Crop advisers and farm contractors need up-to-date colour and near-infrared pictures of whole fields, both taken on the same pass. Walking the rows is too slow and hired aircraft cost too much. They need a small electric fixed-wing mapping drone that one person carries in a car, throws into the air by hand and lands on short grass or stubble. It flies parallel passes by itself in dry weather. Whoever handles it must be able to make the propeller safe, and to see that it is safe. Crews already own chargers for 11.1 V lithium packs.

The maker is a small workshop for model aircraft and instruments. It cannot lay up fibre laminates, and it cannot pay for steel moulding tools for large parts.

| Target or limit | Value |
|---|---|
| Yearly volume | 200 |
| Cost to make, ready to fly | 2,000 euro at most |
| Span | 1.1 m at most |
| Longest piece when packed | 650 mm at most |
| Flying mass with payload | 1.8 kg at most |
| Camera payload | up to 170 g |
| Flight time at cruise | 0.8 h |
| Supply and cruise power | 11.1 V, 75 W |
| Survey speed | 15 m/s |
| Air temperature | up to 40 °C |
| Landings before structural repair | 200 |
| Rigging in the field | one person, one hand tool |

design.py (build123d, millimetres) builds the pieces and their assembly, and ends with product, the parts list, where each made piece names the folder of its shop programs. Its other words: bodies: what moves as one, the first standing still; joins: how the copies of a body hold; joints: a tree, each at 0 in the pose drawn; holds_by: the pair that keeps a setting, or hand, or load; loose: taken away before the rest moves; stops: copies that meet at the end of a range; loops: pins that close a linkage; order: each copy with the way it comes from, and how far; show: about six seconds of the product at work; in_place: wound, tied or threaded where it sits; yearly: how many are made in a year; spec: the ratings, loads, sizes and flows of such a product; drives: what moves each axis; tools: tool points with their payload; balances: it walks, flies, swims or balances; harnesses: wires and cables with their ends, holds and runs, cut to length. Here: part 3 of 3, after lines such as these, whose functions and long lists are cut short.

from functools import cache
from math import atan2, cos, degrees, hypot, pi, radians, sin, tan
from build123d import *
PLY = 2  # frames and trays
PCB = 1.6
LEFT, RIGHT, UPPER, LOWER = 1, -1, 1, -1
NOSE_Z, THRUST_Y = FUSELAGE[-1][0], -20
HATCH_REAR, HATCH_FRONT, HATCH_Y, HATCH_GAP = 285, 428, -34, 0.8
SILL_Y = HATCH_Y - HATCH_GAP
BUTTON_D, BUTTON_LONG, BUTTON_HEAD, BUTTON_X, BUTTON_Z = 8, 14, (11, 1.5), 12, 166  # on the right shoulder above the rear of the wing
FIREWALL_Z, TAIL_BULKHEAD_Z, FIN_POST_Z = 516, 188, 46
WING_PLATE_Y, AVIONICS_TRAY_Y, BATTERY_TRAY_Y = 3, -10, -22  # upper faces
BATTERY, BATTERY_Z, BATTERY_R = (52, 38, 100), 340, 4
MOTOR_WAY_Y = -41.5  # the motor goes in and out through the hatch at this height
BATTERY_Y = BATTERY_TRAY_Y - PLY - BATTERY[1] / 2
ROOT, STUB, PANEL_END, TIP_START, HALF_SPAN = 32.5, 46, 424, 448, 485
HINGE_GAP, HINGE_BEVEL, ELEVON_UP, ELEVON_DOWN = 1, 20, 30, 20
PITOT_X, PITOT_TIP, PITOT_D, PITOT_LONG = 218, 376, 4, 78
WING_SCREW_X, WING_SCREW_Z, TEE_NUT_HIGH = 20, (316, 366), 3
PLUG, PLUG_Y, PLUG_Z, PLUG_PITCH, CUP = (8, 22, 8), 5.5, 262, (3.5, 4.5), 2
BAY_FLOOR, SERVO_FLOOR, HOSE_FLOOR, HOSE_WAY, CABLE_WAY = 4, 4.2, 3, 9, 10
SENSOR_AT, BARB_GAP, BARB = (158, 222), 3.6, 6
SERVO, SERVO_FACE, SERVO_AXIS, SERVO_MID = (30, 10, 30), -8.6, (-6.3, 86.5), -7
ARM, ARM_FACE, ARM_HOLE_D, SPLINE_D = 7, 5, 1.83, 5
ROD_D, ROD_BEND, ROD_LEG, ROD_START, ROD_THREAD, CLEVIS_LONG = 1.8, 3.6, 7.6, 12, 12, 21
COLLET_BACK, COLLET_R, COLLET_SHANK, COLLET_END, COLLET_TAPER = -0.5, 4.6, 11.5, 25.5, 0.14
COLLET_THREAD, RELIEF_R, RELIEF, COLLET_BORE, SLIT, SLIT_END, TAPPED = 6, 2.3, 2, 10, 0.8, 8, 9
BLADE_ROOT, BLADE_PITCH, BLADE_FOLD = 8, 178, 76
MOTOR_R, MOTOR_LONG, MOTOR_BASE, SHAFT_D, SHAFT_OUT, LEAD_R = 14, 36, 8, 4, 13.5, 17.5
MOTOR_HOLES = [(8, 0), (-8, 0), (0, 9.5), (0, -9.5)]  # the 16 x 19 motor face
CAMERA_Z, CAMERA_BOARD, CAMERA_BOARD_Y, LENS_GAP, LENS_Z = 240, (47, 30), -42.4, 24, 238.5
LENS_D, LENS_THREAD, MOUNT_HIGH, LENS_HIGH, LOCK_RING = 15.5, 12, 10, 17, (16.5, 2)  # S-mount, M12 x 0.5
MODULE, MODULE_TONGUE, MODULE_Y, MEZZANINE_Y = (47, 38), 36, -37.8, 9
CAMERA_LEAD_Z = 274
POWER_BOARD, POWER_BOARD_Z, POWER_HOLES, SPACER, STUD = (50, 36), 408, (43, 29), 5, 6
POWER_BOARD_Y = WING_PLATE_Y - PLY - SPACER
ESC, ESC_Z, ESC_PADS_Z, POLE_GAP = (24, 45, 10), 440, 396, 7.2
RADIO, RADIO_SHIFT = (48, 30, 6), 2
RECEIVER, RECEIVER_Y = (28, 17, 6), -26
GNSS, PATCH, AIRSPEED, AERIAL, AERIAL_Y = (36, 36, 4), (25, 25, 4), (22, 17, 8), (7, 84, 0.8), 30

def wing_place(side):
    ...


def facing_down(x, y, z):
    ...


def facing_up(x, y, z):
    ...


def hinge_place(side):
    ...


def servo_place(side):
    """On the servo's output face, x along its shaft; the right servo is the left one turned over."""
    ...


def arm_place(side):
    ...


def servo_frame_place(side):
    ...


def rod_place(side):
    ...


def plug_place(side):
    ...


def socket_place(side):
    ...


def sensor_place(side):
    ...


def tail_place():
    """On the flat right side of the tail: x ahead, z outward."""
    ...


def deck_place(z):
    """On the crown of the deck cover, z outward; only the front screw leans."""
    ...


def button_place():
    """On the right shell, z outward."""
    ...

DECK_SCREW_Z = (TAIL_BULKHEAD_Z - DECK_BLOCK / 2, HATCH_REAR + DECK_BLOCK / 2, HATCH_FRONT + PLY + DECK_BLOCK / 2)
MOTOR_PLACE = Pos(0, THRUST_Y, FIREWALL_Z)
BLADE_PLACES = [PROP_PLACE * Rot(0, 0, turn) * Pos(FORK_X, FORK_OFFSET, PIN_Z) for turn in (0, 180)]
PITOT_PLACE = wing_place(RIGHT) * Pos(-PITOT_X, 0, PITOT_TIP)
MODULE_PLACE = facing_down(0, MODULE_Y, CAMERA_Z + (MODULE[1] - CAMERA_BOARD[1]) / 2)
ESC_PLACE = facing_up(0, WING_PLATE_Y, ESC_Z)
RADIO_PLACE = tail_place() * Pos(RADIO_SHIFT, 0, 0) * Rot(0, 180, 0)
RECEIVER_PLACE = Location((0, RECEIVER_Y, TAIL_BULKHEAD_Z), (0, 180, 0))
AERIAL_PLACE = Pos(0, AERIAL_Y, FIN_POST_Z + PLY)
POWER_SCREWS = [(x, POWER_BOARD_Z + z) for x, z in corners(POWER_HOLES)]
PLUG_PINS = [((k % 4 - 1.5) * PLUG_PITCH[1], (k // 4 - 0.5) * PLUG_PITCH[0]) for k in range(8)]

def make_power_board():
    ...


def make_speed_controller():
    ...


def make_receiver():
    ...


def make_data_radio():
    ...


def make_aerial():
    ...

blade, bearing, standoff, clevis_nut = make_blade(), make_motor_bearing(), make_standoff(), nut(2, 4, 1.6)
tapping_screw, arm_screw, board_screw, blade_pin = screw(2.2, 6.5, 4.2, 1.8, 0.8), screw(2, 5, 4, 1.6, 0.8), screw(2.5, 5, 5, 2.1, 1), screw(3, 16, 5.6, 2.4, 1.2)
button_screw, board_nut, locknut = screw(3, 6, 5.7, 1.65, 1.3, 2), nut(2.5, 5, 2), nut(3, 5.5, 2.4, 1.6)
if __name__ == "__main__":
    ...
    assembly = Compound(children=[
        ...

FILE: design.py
        facing_down(0, POWER_BOARD_Y, POWER_BOARD_Z) * make_power_board(),  # Power board-1
        *[facing_up(x, POWER_BOARD_Y, z) * standoff for x, z in POWER_SCREWS],  # Standoff
        *[facing_up(x, WING_PLATE_Y, z) * board_screw for x, z in POWER_SCREWS],  # Board screw
        *[facing_down(x, POWER_BOARD_Y - PCB, z) * board_nut for x, z in POWER_SCREWS],  # Board nut
        ESC_PLACE * make_speed_controller(),  # Speed controller-1
        RADIO_PLACE * make_data_radio(),  # Data radio-1
        RECEIVER_PLACE * make_receiver(),  # Receiver-1
        AERIAL_PLACE * make_aerial(),  # Aerial-1
    ])


# ======== The product

HANDS = [(LEFT, "Left", "left", 1), (RIGHT, "Right", "right", 2)]
GREEN, GREY = "#86a83a paint", "#b4bec3 paint"
MOTOR = "brushless outrunner motor 2836, 1000 rpm/V, 11.1 V 300 W, with two 684ZZ bearings"
SPINNER_SET = "balanced 40 mm spinner set for folding propellers"
WING_SERVO = "digital wing servo 30 x 10 x 30, metal gears 300:1, ball bearing, potentiometer, 5.5 V 0.9 A, 0.6 N m"
TO_BELLY, TO_DECK, TO_NOSE, TO_TAIL, TO_LEFT, TO_RIGHT = [0, -1, 0], [0, 1, 0], [0, 0, 1], [0, 0, -1], [1, 0, 0], [-1, 0, 0]


def point(place, *at):
    return [round(v, 4) for v in (place * Pos(*(at or (0, 0, 0)))).position]


def way(place, *to):
    return [round(v, 6) for v in (place * Pos(*to)).position - place.position]


def copies(name, *numbers):
    return [f"{name}-{n}" for n in numbers]


def made(material, finish, *names, **more):
    return {name: {"folder": name.lower().replace(" ", "_"), "material": material, "finish": finish, **more} for name in names}


def unit(name, material, finish, grams, **more):
    return {"bought": name, "material": material, "finish": finish, "grams": grams, **more}


def thread(d, pitch, start, end, male=False):
    return {"male": male, "d": d, "pitch": pitch, "from": start, "to": end}


def joined(how, first, *others):
    return [[other, first, how] for other in others]


def put(names, side=None, travel=40):
    return {"put": [names] if isinstance(names, str) else names, **({"from": side, "travel": travel} if side else {})}


def wing_joins(hand, n):
    core, elevon, upper, lower = (f"{hand} {name}-1" for name in ("core", "elevon core", "upper skin", "lower skin"))
    lugs, caps, elevon_skins = copies("Wing lug", 2 * n - 1, 2 * n), copies("Spar cap", n, n + 2), [f"{hand} elevon {face} skin-1" for face in ("upper", "lower")]
    return [*joined("glue", core, upper, lower, *caps, f"Joiner sleeve-{n}", f"Root rib-{n}", *lugs, f"Locating pin-{n}", f"Servo frame-{n}"),
            [f"{hand} servo cover-1", core, "glue"],  # taped into its recess
            *joined("glue", core, f"Sleeve rib-{n}", f"Sleeve filler-{n}", f"Guide pin-{n}"),
            # Plug and socket are bonded on a jig that locates from joiner and pins, so that the contacts line up
            *joined("glue", f"Root rib-{n}", *lugs, f"Joiner sleeve-{n}", f"Locating pin-{n}", f"Guide pin-{n}", f"Wing plug-{n}"),
            *joined("glue", f"Sleeve rib-{n}", *caps, f"Joiner sleeve-{n}", upper, lower),
            *joined("glue", f"Sleeve filler-{n}", f"Joiner sleeve-{n}", lower),
            *joined("glue", upper, lower, f"Hinge strip-{n}"),
            *joined("glue", elevon, *elevon_skins),
            *joined("glue", f"Horn block-{n}", elevon, *elevon_skins, f"Horn-{n}"),
            *joined("glue", f"{hand} elevon upper skin-1", f"Hinge strip-{n}"),
            *joined("glue", f"Side frame-{n}", "Wing plate-1", "Avionics tray-1", "Battery tray-1", "Front bulkhead-1", "Rear bulkhead-1", "Tail bulkhead-1", f"Sill-{n}", f"Wing socket-{n}"),
            *joined("glue", f"{hand} shell-1", "Firewall-1", "Front bulkhead-1", "Rear bulkhead-1", "Tail bulkhead-1", "Fin post-1", f"Sill-{n}"),
            *joined("glue", f"{hand} shell-1", "Keel-1", "Fin spine-1", "Chin strip-1", "Crown strip-1"),
            *joined("glue", f"Motor bearer-{n}", "Firewall-1", "Front bulkhead-1", f"{hand} shell-1"),
            *joined("glue", f"Battery stop-{n}", "Battery tray-1", *copies("Side frame", 1, 2), *copies("Battery pad", 2 * n - 1, 2 * n)),
            *joined("glue", f"Sill-{n}", *copies("Magnet", 2 * n - 1, 2 * n)),
            *joined("glue", f"Hatch rail-{n}", "Hatch-1", *copies("Magnet", 2 * n + 3, 2 * n + 4)),
            [f"Servo arm-{n}", f"Servo output-{n}", "press"],  # pushed onto the spline and held by its screw
            [f"Rod keeper-{n}", f"Pushrod-{n}", "press"],  # its sprung teeth bite the wire
            [f"Clevis pin-{n}", f"Clevis-{n}", "press"]]  # sold riveted into one leaf; the other leaf springs off it


def wing_joints(side, name, n):
    axis = way(hinge_place(side), 1, 0, 0)
    hinge = lambda joint, on, moves, at, **more: {"name": joint, "type": "hinge", "on": on, "moves": moves, "at": at, "axis": axis, **more}
    return [hinge(f"{name} elevon", "airframe", f"{name} elevon", point(hinge_place(side)), range=[-ELEVON_DOWN, ELEVON_UP], flexes=f"Hinge strip-{n}"),
            hinge(f"{name} servo", "airframe", f"{name} servo arm", point(servo_place(side)), range=[-29.6, 27.9]),
            hinge(f"{name} rod", f"{name} servo arm", f"{name} pushrod", point(arm_place(side), ARM_FACE - 1, ARM, 0), range=[-28, 32.3])]


def wing_order(side, hand, name, n):
    up, down = (way(wing_place(side), 0, face, 0) for face in (UPPER, LOWER))
    outboard, inboard = (way(servo_place(side), to, 0, 0) for to in (1, -1))
    sensors = [put("GNSS receiver-1", down)] if side == LEFT else [
        {"group": "pitot", "steps": [put("Pitot tube-1"), put("Pitot holder-1", TO_NOSE, 85)]}, put("@pitot", down), put("Airspeed sensor-1", up)]
    return {"group": f"{name} wing", "steps": [
        put(f"{hand} core-1"), put(f"Sleeve rib-{n}", down), put(f"Spar cap-{n}", up), put(f"Joiner sleeve-{n}", [-side, 0, 0], 110), put(f"Sleeve filler-{n}", TO_BELLY),
        {"group": f"{name} root", "steps": [put(f"Root rib-{n}"), put([*copies("Wing lug", 2 * n - 1, 2 * n), f"Locating pin-{n}", f"Guide pin-{n}", f"Wing plug-{n}"], [side, 0, 0])]},
        put(f"@{name} root", [-side, 0, 0]), put(f"Hinge strip-{n}", up), put(f"{hand} upper skin-1", up),
        put(f"{hand} elevon upper skin-1", up), put(f"{hand} elevon core-1", down), put(f"Horn block-{n}", down), put(f"Servo frame-{n}", down),
        {"group": f"{name} linkage", "steps": [
            put([f"Servo case-{n}", f"Servo output-{n}"]),
            {"group": f"{name} arm", "steps": [put(f"Servo arm-{n}"), put(f"Pushrod-{n}", outboard, 15), put(f"Rod keeper-{n}", inboard, 15)]},
            put(f"@{name} arm", outboard, 15), put(f"Arm screw-{n}", outboard, 15),
            *(put(f"{piece}-{n}", way(rod_place(side), 0, 0, -1), 20) for piece in ("Clevis nut", "Clevis", "Horn")), put(f"Clevis pin-{n}", outboard, 15)]},
        put(f"@{name} linkage", way(servo_frame_place(side), 0, 0, 1)), put(copies("Servo screw", n, n + 2), way(servo_frame_place(side), 0, 0, 1)),
        *sensors, put(f"Spar cap-{n + 2}", down), put(f"{hand} lower skin-1", down), put(f"{hand} elevon lower skin-1", down),
        put(f"{hand} servo cover-1", down), put("Bay cover-1", down) if side == LEFT else put("Sensor cover-1", up)]}


# ======== Wiring

PINS = {"power": "+5V +5V CURRENT VOLTAGE GND GND", "left wing": "VSERVO GND LEFT_PWM +5V SCL SDA GNSS_TX GNSS_RX",
        "right wing": "VSERVO GND RIGHT_PWM +3V3 SCL SDA GND", "data radio": "+5V RADIO_TX RADIO_RX GND", "receiver": "+5V SBUS GND",
        "camera": "+5V CAMERA_TX CAMERA_RX TRIGGER GND", "speed controller": "THROTTLE VSERVO GND", "stop button": "+3V3 ARMED LAMP GND"}  # the autopilot's J1 to J8
RAILS = {"VBAT": "red", "VMOTOR": "red", "VSERVO": "red", "+5V": "red", "+3V3": "red", "GND": "black", "U": "yellow", "V": "blue", "W": "black"}
SIGNALS = ("white", "yellow", "green", "blue", "orange", "grey")
CLIMB_AMPS, PHASE_AMPS, SERVO_AMPS = 22, 18, 0.9


def socket_end(name):
    return {"board": "Autopilot board-1", "ref": f"J{list(PINS).index(name) + 1}", **({"after": "Autopilot board-1"} if name == "power" else {})}


def wire_end(copy, by, place, at, out, row, **more):
    return {"on": copy, "by": by, "at": point(place, *at), "out": way(place, *out), "row": way(place, *row), **more}


def cups(copy, place, row=1):
    """The socket faces the plug, so its rows count the other way: contacts of one number meet."""
    back = PLUG[2] + CUP
    return wire_end(copy, "solder", place, (0, 0, back), (0, 0, 1), (row, 0, 0), pins={str(k): point(place, row * x, y, back) for k, (x, y) in enumerate(PLUG_PINS, 1)})


def unit_socket(copy, pins, place, size):
    return wire_end(copy, f"JST GH {pins}", place, (-size[0] / 2, 0, PCB + 2.15), (-1, 0, 0), (0, 1, 0))


def stuck(copy, at, lie, by="tape"):
    return {"by": by, "on": copy, "at": at, "along": lie}


def wires(first, second, nets, size, amps, first_pins=None):
    """Pin for pin, unless first_pins are given."""
    return [[net, f"{first}.{pin}", f"{second}.{k}", f"{size} {RAILS.get(net, SIGNALS[pin % len(SIGNALS)])}", amps if net in RAILS else 0.01]
            for k, (net, pin) in enumerate(zip(nets.split(), first_pins or range(1, 9)), 1)]


def autopilot_lead(name, after, far_end, size, amps, route, **holds):
    return {"name": f"{name.capitalize()} lead", "after": after, "ends": {"autopilot": socket_end(name), "unit": far_end}, "holds": holds,
            "runs": [["autopilot", *route, "unit"]], "wires": wires("autopilot", "unit", PINS[name], size, amps)}

def wing_harnesses(side, hand, name, n):
    """The loom stays in the wing; the servo's own lead lies loose in its way and is plugged to the loom in the sensor bay."""
    at = lambda x, y, z: point(wing_place(side), side * x, y, z)
    core, servo_nets, floor = f"{hand} core-1", f"GND VSERVO {name.upper()}_PWM", side * (BAY_FLOOR - 1.4)
    inline = lambda out, other: wire_end(core, "Dupont 3", wing_place(side), (side * 160, floor, 195), (side * out, 0, 0), (0, 0, 1), mates=other)
    sensor, size, nets, pins = (("GNSS receiver-1", GNSS, "+5V GNSS_TX GNSS_RX SCL SDA GND", (4, 7, 8, 5, 6, 2)) if side == LEFT else
                                ("Airspeed sensor-1", AIRSPEED, "+3V3 SCL SDA GND", (4, 5, 6, 7)))
    return [{"name": f"{hand} wing loom", "after": sensor,
             "ends": {"root": cups(f"Wing plug-{n}", plug_place(side)), "sensor": unit_socket(sensor, len(pins), sensor_place(side), size),
                      "servo": inline(-1, f"{hand} servo lead.loom")},
             "holds": {"fork": stuck(core, at(109, 2.2, 214), way(wing_place(side), side, 0, 0))},
             "runs": [["root", 89, at(62, 3, 258), at(88, 2, 220), "fork", 48 - size[0] / 2, "sensor"], ["fork", 45, "servo"]],
             "wires": wires("root", "servo", servo_nets, "AWG26", SERVO_AMPS, (2, 1, 3)) + wires("root", "sensor", nets, "AWG28", 0.06, pins)},
            {"name": f"{hand} servo lead", "after": sensor,
             "ends": {"loom": inline(1, f"{hand} wing loom.servo"),
                      "servo": wire_end(f"Servo case-{n}", "lead", servo_place(side), (-SERVO[0], 0, SERVO_MID), (-1, 0, 0), (0, 0, 1), pitch=1)},
             "runs": [["loom", 100, at(189, 1, 195), at(228, -1, 206), "servo"]], "wires": wires("loom", "servo", servo_nets, "AWG26", SERVO_AMPS)}]


def pitot_hose(name, beside, length):
    x = beside * BARB_GAP / 2
    return {"name": name, "after": "Airspeed sensor-1",
            "ends": {"probe": wire_end("Pitot tube-1", "fitting", PITOT_PLACE, (x, 0, -PITOT_LONG - BARB), (0, 0, -1), (1, 0, 0)),
                     "sensor": wire_end("Airspeed sensor-1", "fitting", sensor_place(RIGHT), (AIRSPEED[0] / 2 - 1 + BARB, x, BAY_FLOOR), (1, 0, 0), (0, 1, 0))},
            "runs": [["probe", length, point(wing_place(RIGHT), x - PITOT_X, 0, 246), point(wing_place(RIGHT), -196, 0, SENSOR_AT[1] + x), "sensor"]],
            "cables": [{"kind": "silicone hose 3x1.5", "d": 3, "from": "probe", "to": "sensor"}]}


ESC_REAR, ESC_FRONT = ((0, y / 2, ESC[2] / 2) for y in (ESC[1], -ESC[1]))
HARNESSES = [
    {"name": "Battery lead", "after": "Battery strap-1",
     "ends": {"board": {"board": "Power board-1", "ref": "J1"},
              "pack": wire_end("Battery-1", "lead", Pos(0, BATTERY_Y, BATTERY_Z), (0, -8, BATTERY[2] / 2), TO_NOSE, TO_LEFT, pitch=POLE_GAP)},
     "runs": [["board", 48, "pack"]], "wires": wires("board", "pack", "GND VBAT", "AWG14 silicone", CLIMB_AMPS + 0.7)},
    {"name": "Motor supply", "after": "Speed controller-1",
     "ends": {"board": {"board": "Power board-1", "ref": "J2", "out": TO_DECK},
              "controller": wire_end("Speed controller-1", "lead", ESC_PLACE, ESC_REAR, (0, 1, 0), (1, 0, 0), pitch=POLE_GAP)},
     "runs": [["board", 30, "controller"]], "wires": wires("board", "controller", "GND VMOTOR", "AWG14 silicone", CLIMB_AMPS)},
    {"name": "Motor phases", "after": "Motor screw-1",  # plugged through the deck opening
     "ends": {"controller": wire_end("Speed controller-1", "bullet", ESC_PLACE, ESC_FRONT, (0, -1, 0), (1, 0, 0), pitch=6),
              "motor": wire_end("Motor stator-1", "lead", MOTOR_PLACE, (0, LEAD_R, -MOTOR_BASE), TO_TAIL, TO_LEFT, pitch=3.2)},
     "runs": [["controller", 35, "motor"]], "wires": wires("controller", "motor", "U V W", "AWG16 silicone", PHASE_AMPS)},
    autopilot_lead("power", "Board screw-1", {"board": "Power board-1", "ref": "J3"}, "AWG26", 0.65,
                   [85, [-5, 14, 251], [-3, 2, 258], [-9, -5, 275], "rear", 64, "front", 55, [-14, -16, 394], [-18, -19, 403]],
                   rear=stuck("Wing plate-1", [-10.5, -0.6, 310], TO_NOSE), front=stuck("Wing plate-1", [-10.5, -0.6, 372], TO_NOSE)),
    autopilot_lead("speed controller", "Autopilot board-1", wire_end("Speed controller-1", "lead", ESC_PLACE * Pos(-9, 0, 0), ESC_REAR, (0, 1, 0), (1, 0, 0), pitch=1.3),
                   "AWG24", 2 * SERVO_AMPS, [80, [-16, 18, 223], [-9, 23, 250], "bulkhead", 60, [-8, 18, 302], "rear", 42, "front", 44],
                   bulkhead=stuck("Rear bulkhead-1", [-8, 21.5, HATCH_REAR - PLY / 2], TO_NOSE, "glue"),
                   rear=stuck("Wing plate-1", [-11, 4.5, 335], TO_NOSE), front=stuck("Wing plate-1", [-6.5, 4.5, 375], TO_NOSE)),
    *(autopilot_lead(f"{name} wing", "Autopilot board-1", cups(f"Wing socket-{n}", socket_place(side), row=-1), "AWG26", SERVO_AMPS,
                     [50, [side * 17, 16, 239], [side * 9, 13, 255]]) for side, _, name, n in HANDS),
    autopilot_lead("receiver", "Autopilot board-1", wire_end("Receiver-1", "lead", RECEIVER_PLACE, (-6, RECEIVER[1] / 2, RECEIVER[2] / 2), (0, 1, 0), (1, 0, 0), pitch=1),
                   "AWG28", 0.05, [50, [6, 14, 192], [6, 4, 184]]),
    autopilot_lead("camera", "@cradle", wire_end("Camera processor-1", "JST GH 5", MODULE_PLACE, (0, MODULE[1] / 2, -2.15), (0, 1, 0), (1, 0, 0)),
                   "AWG28", 0.5, [135, [7, 20, 246], [-3, 22, 262], [4, 19, 280], [14, 8, 279], [10, -4, 270], [1, -12, 274], [0, -26, CAMERA_LEAD_Z]]),  # long enough to unplug outside
    autopilot_lead("stop button", "@right side", wire_end("Stop button-1", "lead", button_place(), (0, 0, -BUTTON_LONG), (0, 0, -1), (0, 1, 0), pitch=1),
                   "AWG28", 0.01, [70, [14, 13, 198], [10, 8, 186], [0, 0, 170]]),
    autopilot_lead("data radio", "@right side", unit_socket("Data radio-1", 4, RADIO_PLACE, RADIO), "AWG28", 0.5, [16, "bulkhead", 75, [-14, -4, 165]],
                   bulkhead=stuck("Tail bulkhead-1", [-6, 17.8, TAIL_BULKHEAD_Z + PLY / 2], TO_TAIL, "glue")),
    {"name": "Aerial lead", "after": "Aerial-1",
     "ends": {"radio": wire_end("Data radio-1", "U.FL", RADIO_PLACE, (19, 0, RADIO[2]), (0, 0, 1), (0, 1, 0), exit=way(RADIO_PLACE, 1, 0, 0)),
              "aerial": wire_end("Aerial-1", "lead", AERIAL_PLACE, (0, 0, AERIAL[2]), TO_NOSE, TO_DECK)},
     "runs": [["radio", 80, "aerial"]], "cables": [{"kind": "coax", "d": 1.13, "from": "radio", "to": "aerial"}]},
    *(harness for hand in HANDS for harness in wing_harnesses(*hand)),
    pitot_hose("Pitot hose", 1, 105), pitot_hose("Static hose", -1, 110),
]

product = {
    "name": "Flying-wing mapping drone",
    "yearly": 200,
    "pieces": {
        **made("PC-ABS", GREEN, "Left shell", "Right shell", "Hatch"),
        **made("PC-ABS", GREY, "Bay cover", "Sensor cover", *(f"{hand} {name}" for _, hand, _, _ in HANDS
                                                              for name in ("upper skin", "lower skin", "elevon upper skin", "elevon lower skin", "servo cover"))),
        **made("foam", "#55595b plastic", "Left core", "Right core", "Sleeve filler"),  # rigid closed-cell foam
        **made("foam", "#a3acb1 plastic", "Left elevon core", "Right elevon core"),
        **made("plywood", "plywood", "Front bulkhead", "Rear bulkhead", "Tail bulkhead", "Fin post", "Side frame", "Wing plate", "Avionics tray", "Battery tray",
               "Battery stop", "Sill", "Hatch rail", "Front hatch former", "Rear hatch former", "Motor bearer", "Sleeve rib"),
        **made("phenolic laminate", "#c9c4a6 plastic", "Root rib", "Wing lug", "Horn"),
        **made("phenolic laminate", "black plastic", "Firewall", "Camera plate"),
        **made("ASA", "black plastic", "Servo frame", "Tail frame", "Camera cradle", "Left camera case", "Right camera case"),
        **made("resin", "black plastic", "Pitot holder"),
        **made("ABS", "black plastic", "Camera baffle"),
        **made("foam", "black rubber", "Battery pad", "Board pad"),
        **made("fabric", "dark grey fabric", "Hinge strip"),
        **made("aluminium 6061-T6", "aluminium", "Joiner sleeve"),
        **made("aluminium 7075-T6", "aluminium", "Guide pin"),
        **made("aluminium 6061-T6", "black anodised", "Tail panel"),
        **made("stainless spring steel 301", "stainless steel", "Pushrod", threads=[thread(2, 0.4, [0, 0, ROD_START + ROD_THREAD], [0, 0, ROD_START], True)]),
        **made("FR4", "#1f6b3a plastic", "Autopilot board", "Power board", "Camera board"),
        **made("PC-ABS", GREEN, "Deck cover"),
        **made("ASA", "black plastic", "Deck block", "Front deck block", "Keel", "Fin spine", "Chin strip", "Crown strip"),
        **made("ASA", "#a3acb1 plastic", "Horn block"),
        "Spinner": unit(f"vented cone of the {SPINNER_SET}", "aluminium", "polished aluminium", 10),
        "Back plate": unit(f"back plate of the {SPINNER_SET}", "aluminium", "polished aluminium", 8),
        "Yoke": unit(f"yoke for 8 mm roots of the {SPINNER_SET}", "aluminium", "polished aluminium", 11.5),
        "Collet": unit(f"4 mm collet of the {SPINNER_SET}", "aluminium", "aluminium", 2,
                       threads=[thread(COLLET_THREAD, 1, [0, 0, COLLET_SHANK + RELIEF], [0, 0, COLLET_END], True),
                                thread(3, 0.5, [0, 0, COLLET_END], [0, 0, COLLET_END - TAPPED + 2])]),
        "Motor stator": unit(MOTOR, "aluminium", "black anodised", 45, threads=[thread(3, 0.5, [x, y, 0], [x, y, -6]) for x, y in MOTOR_HOLES]),
        "Motor rotor": unit(MOTOR, "steel", "steel", 29),
        "Motor bearing": unit(MOTOR, "steel", "steel", 1),
        "Propeller blade": unit("folding propeller blade 10.5 x 7, carbon-filled nylon, 8 mm root", "PA6-GF30", "#1d1e20 plastic", 5),
        "Servo case": unit(WING_SERVO, "PA6-GF30", "black plastic", 20),
        "Servo output": unit(WING_SERVO, "steel", "steel", 2, threads=[thread(2, 0.4, [ARM_FACE - 1.5, 0, 0], [-2, 0, 0])]),
        "Servo arm": unit("servo arm, 25-tooth spline", "PA6", "white plastic", 0.3),
        "Clevis": unit("steel clevis M2", "steel", "nickel", 0.9, threads=[thread(2, 0.4, [0, 0, CLEVIS_LONG], [0, 0, ROD_START + 1])]),
        "Rod keeper": unit("push-on retainer for 1.8 mm wire", "stainless steel", "stainless steel", 0.05),
        "Joiner": unit("carbon fibre tube 10 x 8 x 260", "carbon fibre", "black plastic", 11.4),
        "Spar cap": unit("pultruded carbon fibre strip 6 x 0.8 x 427", "carbon fibre", "black plastic", 3.2),
        "Tee nut": unit("self-locking tee nut M3", "steel", "zinc steel", 0.9, threads=[thread(3, 0.5, [0, 0, 0.1 - PLY], [0, 0, TEE_NUT_HIGH])]),
        "Wing plug": unit("8-pin wing connector plug, 5 A", "PA6", "#3fa88a plastic", 2.5),
        "Wing socket": unit("8-pin wing connector socket, 5 A", "PA6", "#3fa88a plastic", 2.5),
        "Pitot tube": unit("pitot-static tube 4 x 78", "brass", "brass", 4),
        "Airspeed sensor": unit("differential pressure sensor board MS4525DO-DS3AI001DP, 3.3 V 3 mA", "FR4", "#23508f plastic", 3.5),
        "GNSS receiver": unit("GNSS receiver with patch antenna and compass, 5 V 60 mA", "FR4", "#c9b79c plastic", 16),
        "Battery": unit("lithium polymer pack 3S 11.1 V 6000 mAh, with protection, balancer and thermistor", "lithium polymer", "#b9bcc2 plastic", 420),
        "Battery strap": unit("hook-and-loop strap 20 x 250", "fabric", "black fabric", 3),
        "Speed controller": unit("sensorless brushless speed controller 11.1 V 40 A, with brake and 5.5 V 3 A servo regulator", "FR4", "#b3262a plastic", 26),
        "Data radio": unit("900 MHz data radio module, 5 V 2.5 W", "FR4", "tin", 14),
        "Receiver": unit("2.4 GHz S.BUS receiver, 5 V 50 mA", "FR4", "black plastic", 4),
        "Aerial": unit("900 MHz printed dipole antenna", "FR4", "black plastic", 1),
        "Camera processor": unit("computer module with two camera ports and memory card, 5 V 2.5 W", "FR4", "#173f27 plastic", 12),
        "Lens mount": unit("S-mount lens holder M12 x 0.5", "PC", "black plastic", 1.2, threads=[thread(LENS_THREAD, 0.5, [0, 0, MOUNT_HIGH], [0, 0, 3])]),
        "Lens": unit("S-mount lens 5.4 mm with band filter", "aluminium", "#2a2a2c plastic", 5, threads=[thread(LENS_THREAD, 0.5, [0, 0, LENS_HIGH - 4.5], [0, 0, 5], True)]),
        "Lens lock ring": unit("S-mount lock ring M12 x 0.5", "aluminium", "black plastic", 0.4, threads=[thread(LENS_THREAD, 0.5, [0, 0, LOCK_RING[1]], [0, 0, 0])]),
        "Camera heat sink": unit("finned aluminium heat sink 28 x 20 x 15, with thermal tape", "aluminium", "black plastic", 7),
        "Deck gasket": unit("self-adhesive soft EPDM foam tape 3 x 1", "foam", "black rubber", 0.3),
        "Stop button": unit("sealed latching push button switch 8 mm, with red LED, 3.3 V", "aluminium", "black plastic", 2,
                            threads=[thread(BUTTON_D, 0.75, [0, 0, 0], [0, 0, -BUTTON_LONG], True)]),
        "Button nut": unit("panel nut M8 x 0.75", "aluminium", "aluminium", 0.2, threads=[thread(BUTTON_D, 0.75, [0, 0, 0], [0, 0, 2])]),
        "Mount screw": {"bought": "ISO4762 M2.5x6", "finish": "blackened steel"},
        "Insert": {"bought": "INSERT M2.5x4", "finish": "brass"},
        "Damper": unit("rubber ball damper 9.6 x 8.4", "silicone", "black rubber", 0.5),
        "Standoff": unit("hexagon standoff M2.5 x 5, male and female", "brass", "brass", 0.9,
                         threads=[thread(2.5, 0.45, [0, 0, SPACER], [0, 0, 1]), thread(2.5, 0.45, [0, 0, 0], [0, 0, -STUD], True)]),
        # Cone, motor, arm, mount and board screws and the standoffs' studs have a nylon locking patch
        # The propeller nut runs free, as no tool holds the collet; it takes low-strength thread lock, and the propeller's drag tightens it
        **{name: {"bought": size, "finish": "nickel" if name == "Magnet" else "stainless steel"} for name, size in {
            "Magnet": "MAGNET 5x2", "Locating pin": "ISO2338 3x30", "Clevis pin": "ISO2338 1.5x5", "Lug screw": "ISO4762 M3x8", "Cone screw": "ISO4762 M3x8",
            "Motor screw": "ISO7380 M3x6", "Blade pin": "ISO7045 M3x16", "Locknut": "ISO10511 M3", "Propeller nut": "ISO4032 M6", "Propeller washer": "ISO7089 M6",
            "Arm screw": "ISO7045 M2x5", "Clevis nut": "ISO4032 M2", "Board screw": "ISO7045 M2.5x5", "Board nut": "ISO4032 M2.5",
            "Panel screw": "TAPPING 2.2x9.5", "Deck screw": "ISO7380 M2.5x6", "Servo screw": "TAPPING 2.2x6.5", "Camera screw": "TAPPING 2.2x6.5"}.items()},
    },
    "bodies": {
        "airframe": ["Wing plate-1"],
        "propeller": ["Motor rotor-1", "Collet-1", "Back plate-1", "Yoke-1", "Propeller washer-1", "Propeller nut-1", "Spinner-1", "Cone screw-1",
                      *copies("Blade pin", 1, 2), *copies("Locknut", 1, 2)],
        **{body: names for _, hand, name, n in HANDS for body, names in {
            f"blade {n}": [f"Propeller blade-{n}"],
            f"{name} elevon": [f"{hand} elevon core-1", f"{hand} elevon upper skin-1", f"{hand} elevon lower skin-1", f"Horn-{n}", f"Horn block-{n}"],
            f"{name} servo arm": [f"Servo output-{n}", f"Servo arm-{n}", f"Arm screw-{n}"],
            f"{name} pushrod": [f"Pushrod-{n}", f"Rod keeper-{n}", f"Clevis-{n}", f"Clevis nut-{n}", f"Clevis pin-{n}"]}.items()},
        "hatch": ["Hatch-1", *copies("Hatch rail", 1, 2), "Front hatch former-1", "Rear hatch former-1", *copies("Magnet", 5, 6, 7, 8)],
    },
    "joins": [
        *(join for _, hand, _, n in HANDS for join in wing_joins(hand, n)),
        *joined("glue", "Right shell-1", "Left shell-1", "Tail frame-1"),
        *joined("glue", "Hatch-1", "Front hatch former-1", "Rear hatch former-1"),
        *joined("glue", "Wing plate-1", *copies("Tee nut", 1, 2, 3, 4)),
        ["Keel-1", "Tail bulkhead-1", "glue"],
        *joined("glue", "Firewall-1", "Chin strip-1", "Crown strip-1"),
        ["Deck block-1", "Tail bulkhead-1", "glue"], ["Deck block-2", "Rear bulkhead-1", "glue"], ["Front deck block-1", "Front bulkhead-1", "glue"],
        ["Deck gasket-1", "Deck cover-1", "glue"],
        *([f"Insert-{n}", boss, "press"] for n, boss in enumerate(("Deck block-1", "Deck block-2", "Front deck block-1", "Camera cradle-1", "Camera cradle-1"), 1)),
        *joined("glue", "Pitot holder-1", "Right core-1", "Pitot tube-1"),
        *joined("glue", "Camera cradle-1", *copies("Camera baffle", 1, 2)),
        *joined("glue", "Camera board-1", *copies("Lens mount", 1, 2)),
        *joined("glue", "Camera processor-1", *copies("Board pad", 1, 2), "Camera heat sink-1"),
        *joined("snap", "Avionics tray-1", *copies("Damper", *range(1, 9))),
        *joined("snap", "Camera cradle-1", *copies("Damper", 1, 2, 3, 4)),
        *joined("snap", "Autopilot board-1", *copies("Damper", 5, 6, 7, 8)),
        # Double-sided tape, which peels for service; thermal tape under the radio
        ["Speed controller-1", "Wing plate-1", "glue"], ["Airspeed sensor-1", "Right core-1", "glue"], ["GNSS receiver-1", "Left core-1", "glue"],
        ["Bay cover-1", "Left core-1", "glue"], ["Sensor cover-1", "Right core-1", "glue"],
        ["Data radio-1", "Tail panel-1", "glue"], ["Receiver-1", "Tail bulkhead-1", "glue"], ["Aerial-1", "Fin post-1", "glue"],
        ["Collet-1", "Motor rotor-1", "clamp"],  # the propeller nut draws the slit cone into the back plate
        ["Battery strap-1", "Battery-1", "tie"], ["Battery strap-1", "Battery tray-1", "tie"],  # closed by hook and loop
    ],
    "joints": [
        {"name": "propeller", "type": "hinge", "on": "airframe", "moves": "propeller", "at": point(MOTOR_PLACE), "axis": TO_NOSE},
        # The blades are free on their pins: spinning holds them open, as drawn; at rest they fall against the nose
        *({"name": f"fold {n}", "type": "hinge", "on": "propeller", "moves": f"blade {n}", "at": point(place), "axis": way(place, 0, 1, 0),
           "range": [0, BLADE_FOLD], "holds_by": "posed"} for n, place in enumerate(BLADE_PLACES, 1)),
        *(joint for side, _, name, n in HANDS for joint in wing_joints(side, name, n)),
        # Four pairs of magnets hold the hatch with about 18 N
        {"name": "hatch", "type": "slide", "on": "airframe", "moves": "hatch", "at": [0, SILL_Y, BATTERY_Z], "axis": TO_BELLY, "range": [0, 60], "loose": True},
    ],
    "stops": [{"joint": f"fold {n}", "at": at, "between": [f"Propeller blade-{n}", other]} for _, hand, _, n in HANDS for at, other in ((0, "Yoke-1"), (BLADE_FOLD, f"{hand} shell-1"))],
    "loops": [{"between": [f"{name} pushrod", f"{name} elevon"], "at": point(rod_place(side)), "axis": way(hinge_place(side), 1, 0, 0)} for side, _, name, _ in HANDS],
    "drives": [
        {"joint": "propeller", "by": ["Motor stator-1", "Motor rotor-1"], "rated": 0.2, "peak": 0.25, "speed": 54000, "brake": False},
        # The servo's 0.35 and 0.6 N m at the linkage's weakest, full up; the speed at neutral
        *({"joint": f"{name} elevon", "by": [f"Servo case-{n}", f"Servo output-{n}"], "rated": 0.27, "peak": 0.46, "speed": 380, "brake": False} for _, _, name, n in HANDS),
    ],
    "tools": [{"on": "Camera cradle-1", "at": [0, CAMERA_BOARD_Y, LENS_Z], "payload_kg": 0.17}],
    "balances": True,
    # VBAT, 11.1 V from the pack (7 A cruise, 22 A climb, 27 A at launch): XT60, power board, speed controller, motor phases. Pulling the XT60 isolates all
    # The stop button, by its lead, works a gate in the throttle line: while it is out no pulse reaches the speed controller, which brakes the motor
    # VSERVO, 5.5 V 3 A from the speed controller: its lead, autopilot, wing leads and looms, two servos of 0.9 A, each on a timer output
    # +5V, 2 A from the power board behind its fuse: power lead, autopilot, and by their leads radio (0.5 A), camera (0.5 A) and receiver, each on a UART
    # +5V by the left wing loom: GNSS receiver on a UART, its compass on I2C
    # +3V3 from the autopilot's regulator: processor, inertial sensor, barometer, log, and by the right wing loom the airspeed sensor on I2C
    # The camera processor feeds the camera board through their DF12
    "harnesses": HARNESSES,
    "order": [
        put("Wing plate-1"), put(copies("Tee nut", 1, 2, 3, 4), TO_DECK),
        {"group": "power", "steps": [put("Power board-1"), put(copies("Standoff", 1, 2, 3, 4), TO_DECK), put(copies("Board nut", 1, 2, 3, 4), TO_BELLY)]},
        put("@power", TO_BELLY), put(copies("Board screw", 1, 2, 3, 4), TO_DECK),
        put("Side frame-2", TO_RIGHT), put("Battery tray-1", TO_LEFT, 70), put("Rear bulkhead-1", TO_TAIL, 110), put("Avionics tray-1", TO_LEFT, 70),
        put("Side frame-1", TO_LEFT), put("Tail bulkhead-1", TO_TAIL), put("Front bulkhead-1", TO_NOSE, 50),
        put("Deck block-1", TO_TAIL), put(["Deck block-2", "Front deck block-1"], TO_DECK),
        *(put(f"Insert-{n}", way(deck_place(z), 0, 0, 1)) for n, z in enumerate(DECK_SCREW_Z, 1)),
        put("Sill-1", TO_LEFT), put("Sill-2", TO_RIGHT), put(copies("Magnet", 1, 2, 3, 4), TO_BELLY, 50),
        put(copies("Battery stop", 1, 2), TO_BELLY, 60), put(copies("Battery pad", 1, 2, 3, 4), TO_BELLY, 60), put("Wing socket-1", TO_LEFT), put("Wing socket-2", TO_RIGHT),
        put("Speed controller-1", TO_NOSE, 60), put("Receiver-1", TO_TAIL), put(copies("Motor bearer", 1, 2), TO_NOSE), put("Firewall-1", TO_NOSE),
        put(copies("Damper", 1, 2, 3, 4), TO_BELLY, 70), put(copies("Damper", 5, 6, 7, 8), TO_DECK, 50), put("Autopilot board-1", TO_DECK),
        {"group": "cradle", "steps": [put("Camera cradle-1"), put(copies("Insert", 4, 5), TO_BELLY), put("Camera baffle-1", TO_BELLY), put("Camera baffle-2", TO_BELLY)]},
        put("@cradle", TO_BELLY, 70),
        {"group": "right side", "steps": [
            put("Right shell-1"), put("Tail frame-1", way(tail_place(), 0, 0, -1)), put("Tail panel-1", way(tail_place(), 0, 0, 1)),
            put(copies("Panel screw", 1, 2, 3, 4), way(tail_place(), 0, 0, 1)), put("Data radio-1", way(tail_place(), 0, 0, -1)),
            put("Stop button-1", way(button_place(), 0, 0, 1)), put("Button nut-1", way(button_place(), 0, 0, -1), 20),
            put(["Keel-1", "Fin spine-1", "Chin strip-1", "Crown strip-1"], TO_LEFT), put("Fin post-1", TO_LEFT), put("Aerial-1", TO_LEFT)]},
        put("@right side", TO_RIGHT, 80), put("Left shell-1", TO_LEFT, 60),
        {"put": ["Motor stator-1", "Motor rotor-1", *copies("Motor bearing", 1, 2)], "path": [[0, 0, -46], [0, MOTOR_WAY_Y - THRUST_Y, 0], [0, 0, -57], [0, -60, 0]]},
        put(copies("Motor screw", 1, 2, 3, 4), TO_NOSE),
        {"group": "camera", "steps": [
            put("Camera board-1"), put(copies("Lens mount", 1, 2), TO_BELLY), put(copies("Lens lock ring", 1, 2), TO_BELLY), put(copies("Lens", 1, 2), TO_BELLY),
            {"group": "processor", "steps": [put("Camera processor-1"), put(copies("Board pad", 1, 2), TO_BELLY), put("Camera heat sink-1", TO_DECK)]},
            put("@processor", TO_DECK), put("Left camera case-1", TO_LEFT), put("Right camera case-1", TO_RIGHT),
            put("Camera plate-1", TO_DECK), put(copies("Camera screw", 1, 2, 3, 4), TO_DECK)]},
        put("@camera", TO_BELLY, 70), put(copies("Mount screw", 1, 2), TO_BELLY, 60), put("Joiner-1", TO_LEFT, 220),
        *(step for side, hand, name, n in HANDS for step in (
            wing_order(side, hand, name, n), put(f"@{name} wing", [side, 0, 0], 160), put(copies("Lug screw", 2 * n - 1, 2 * n), TO_BELLY, 80))),
        {"group": "deck", "steps": [put("Deck cover-1"), put("Deck gasket-1", TO_BELLY)]},
        put("@deck", TO_DECK), *(put(f"Deck screw-{n}", way(deck_place(z), 0, 0, 1)) for n, z in enumerate(DECK_SCREW_Z, 1)),
        put("Collet-1", TO_NOSE), put("Back plate-1", TO_NOSE),
        {"group": "blades", "steps": [put("Yoke-1"), *(step for n, place in enumerate(BLADE_PLACES, 1) for step in (
            put(f"Propeller blade-{n}", way(place, 1, 0, 0)), put(f"Blade pin-{n}", way(place, 0, 1, 0)), put(f"Locknut-{n}", way(place, 0, -1, 0))))]},
        put("@blades", TO_NOSE), put("Propeller washer-1", TO_NOSE), put("Propeller nut-1", TO_NOSE), put("Spinner-1", TO_NOSE), put("Cone screw-1", TO_NOSE),
        put("Battery-1", TO_BELLY, 60), {"put": ["Battery strap-1"], "in_place": "threaded"},
        {"group": "hatch", "steps": [put("Hatch-1"), put(["Front hatch former-1", "Rear hatch former-1"], TO_DECK), put(copies("Hatch rail", 1, 2), TO_DECK),
                                     put(copies("Magnet", 5, 6, 7, 8), TO_DECK)]},
        put("@hatch", TO_BELLY, 60),
    ],
    "show": [
        {"move": {"propeller": 720, "left elevon": ELEVON_UP, "right elevon": ELEVON_UP}, "seconds": 1, "steady": True},
        {"move": {"propeller": 1800, "left elevon": -ELEVON_DOWN, "right elevon": 25}, "seconds": 1, "steady": True},
        {"move": {"propeller": 2880, "left elevon": 25, "right elevon": -ELEVON_DOWN}, "seconds": 1, "steady": True},
        {"move": {"propeller": 3960, "left elevon": -12, "right elevon": -12}, "seconds": 1, "steady": True},
        {"move": {"propeller": 4320, "left elevon": 0, "right elevon": 0}, "seconds": 0.8},
        {"move": {"fold 1": BLADE_FOLD - 1, "fold 2": BLADE_FOLD - 1, "left elevon": 20, "right elevon": 20}, "seconds": 1.2},
    ],
    "spec": {"grams": 1400, "size": [2 * HALF_SPAN, None, 560], "volts": 11.1, "watts": 75, "run_hours": 0.8},
}
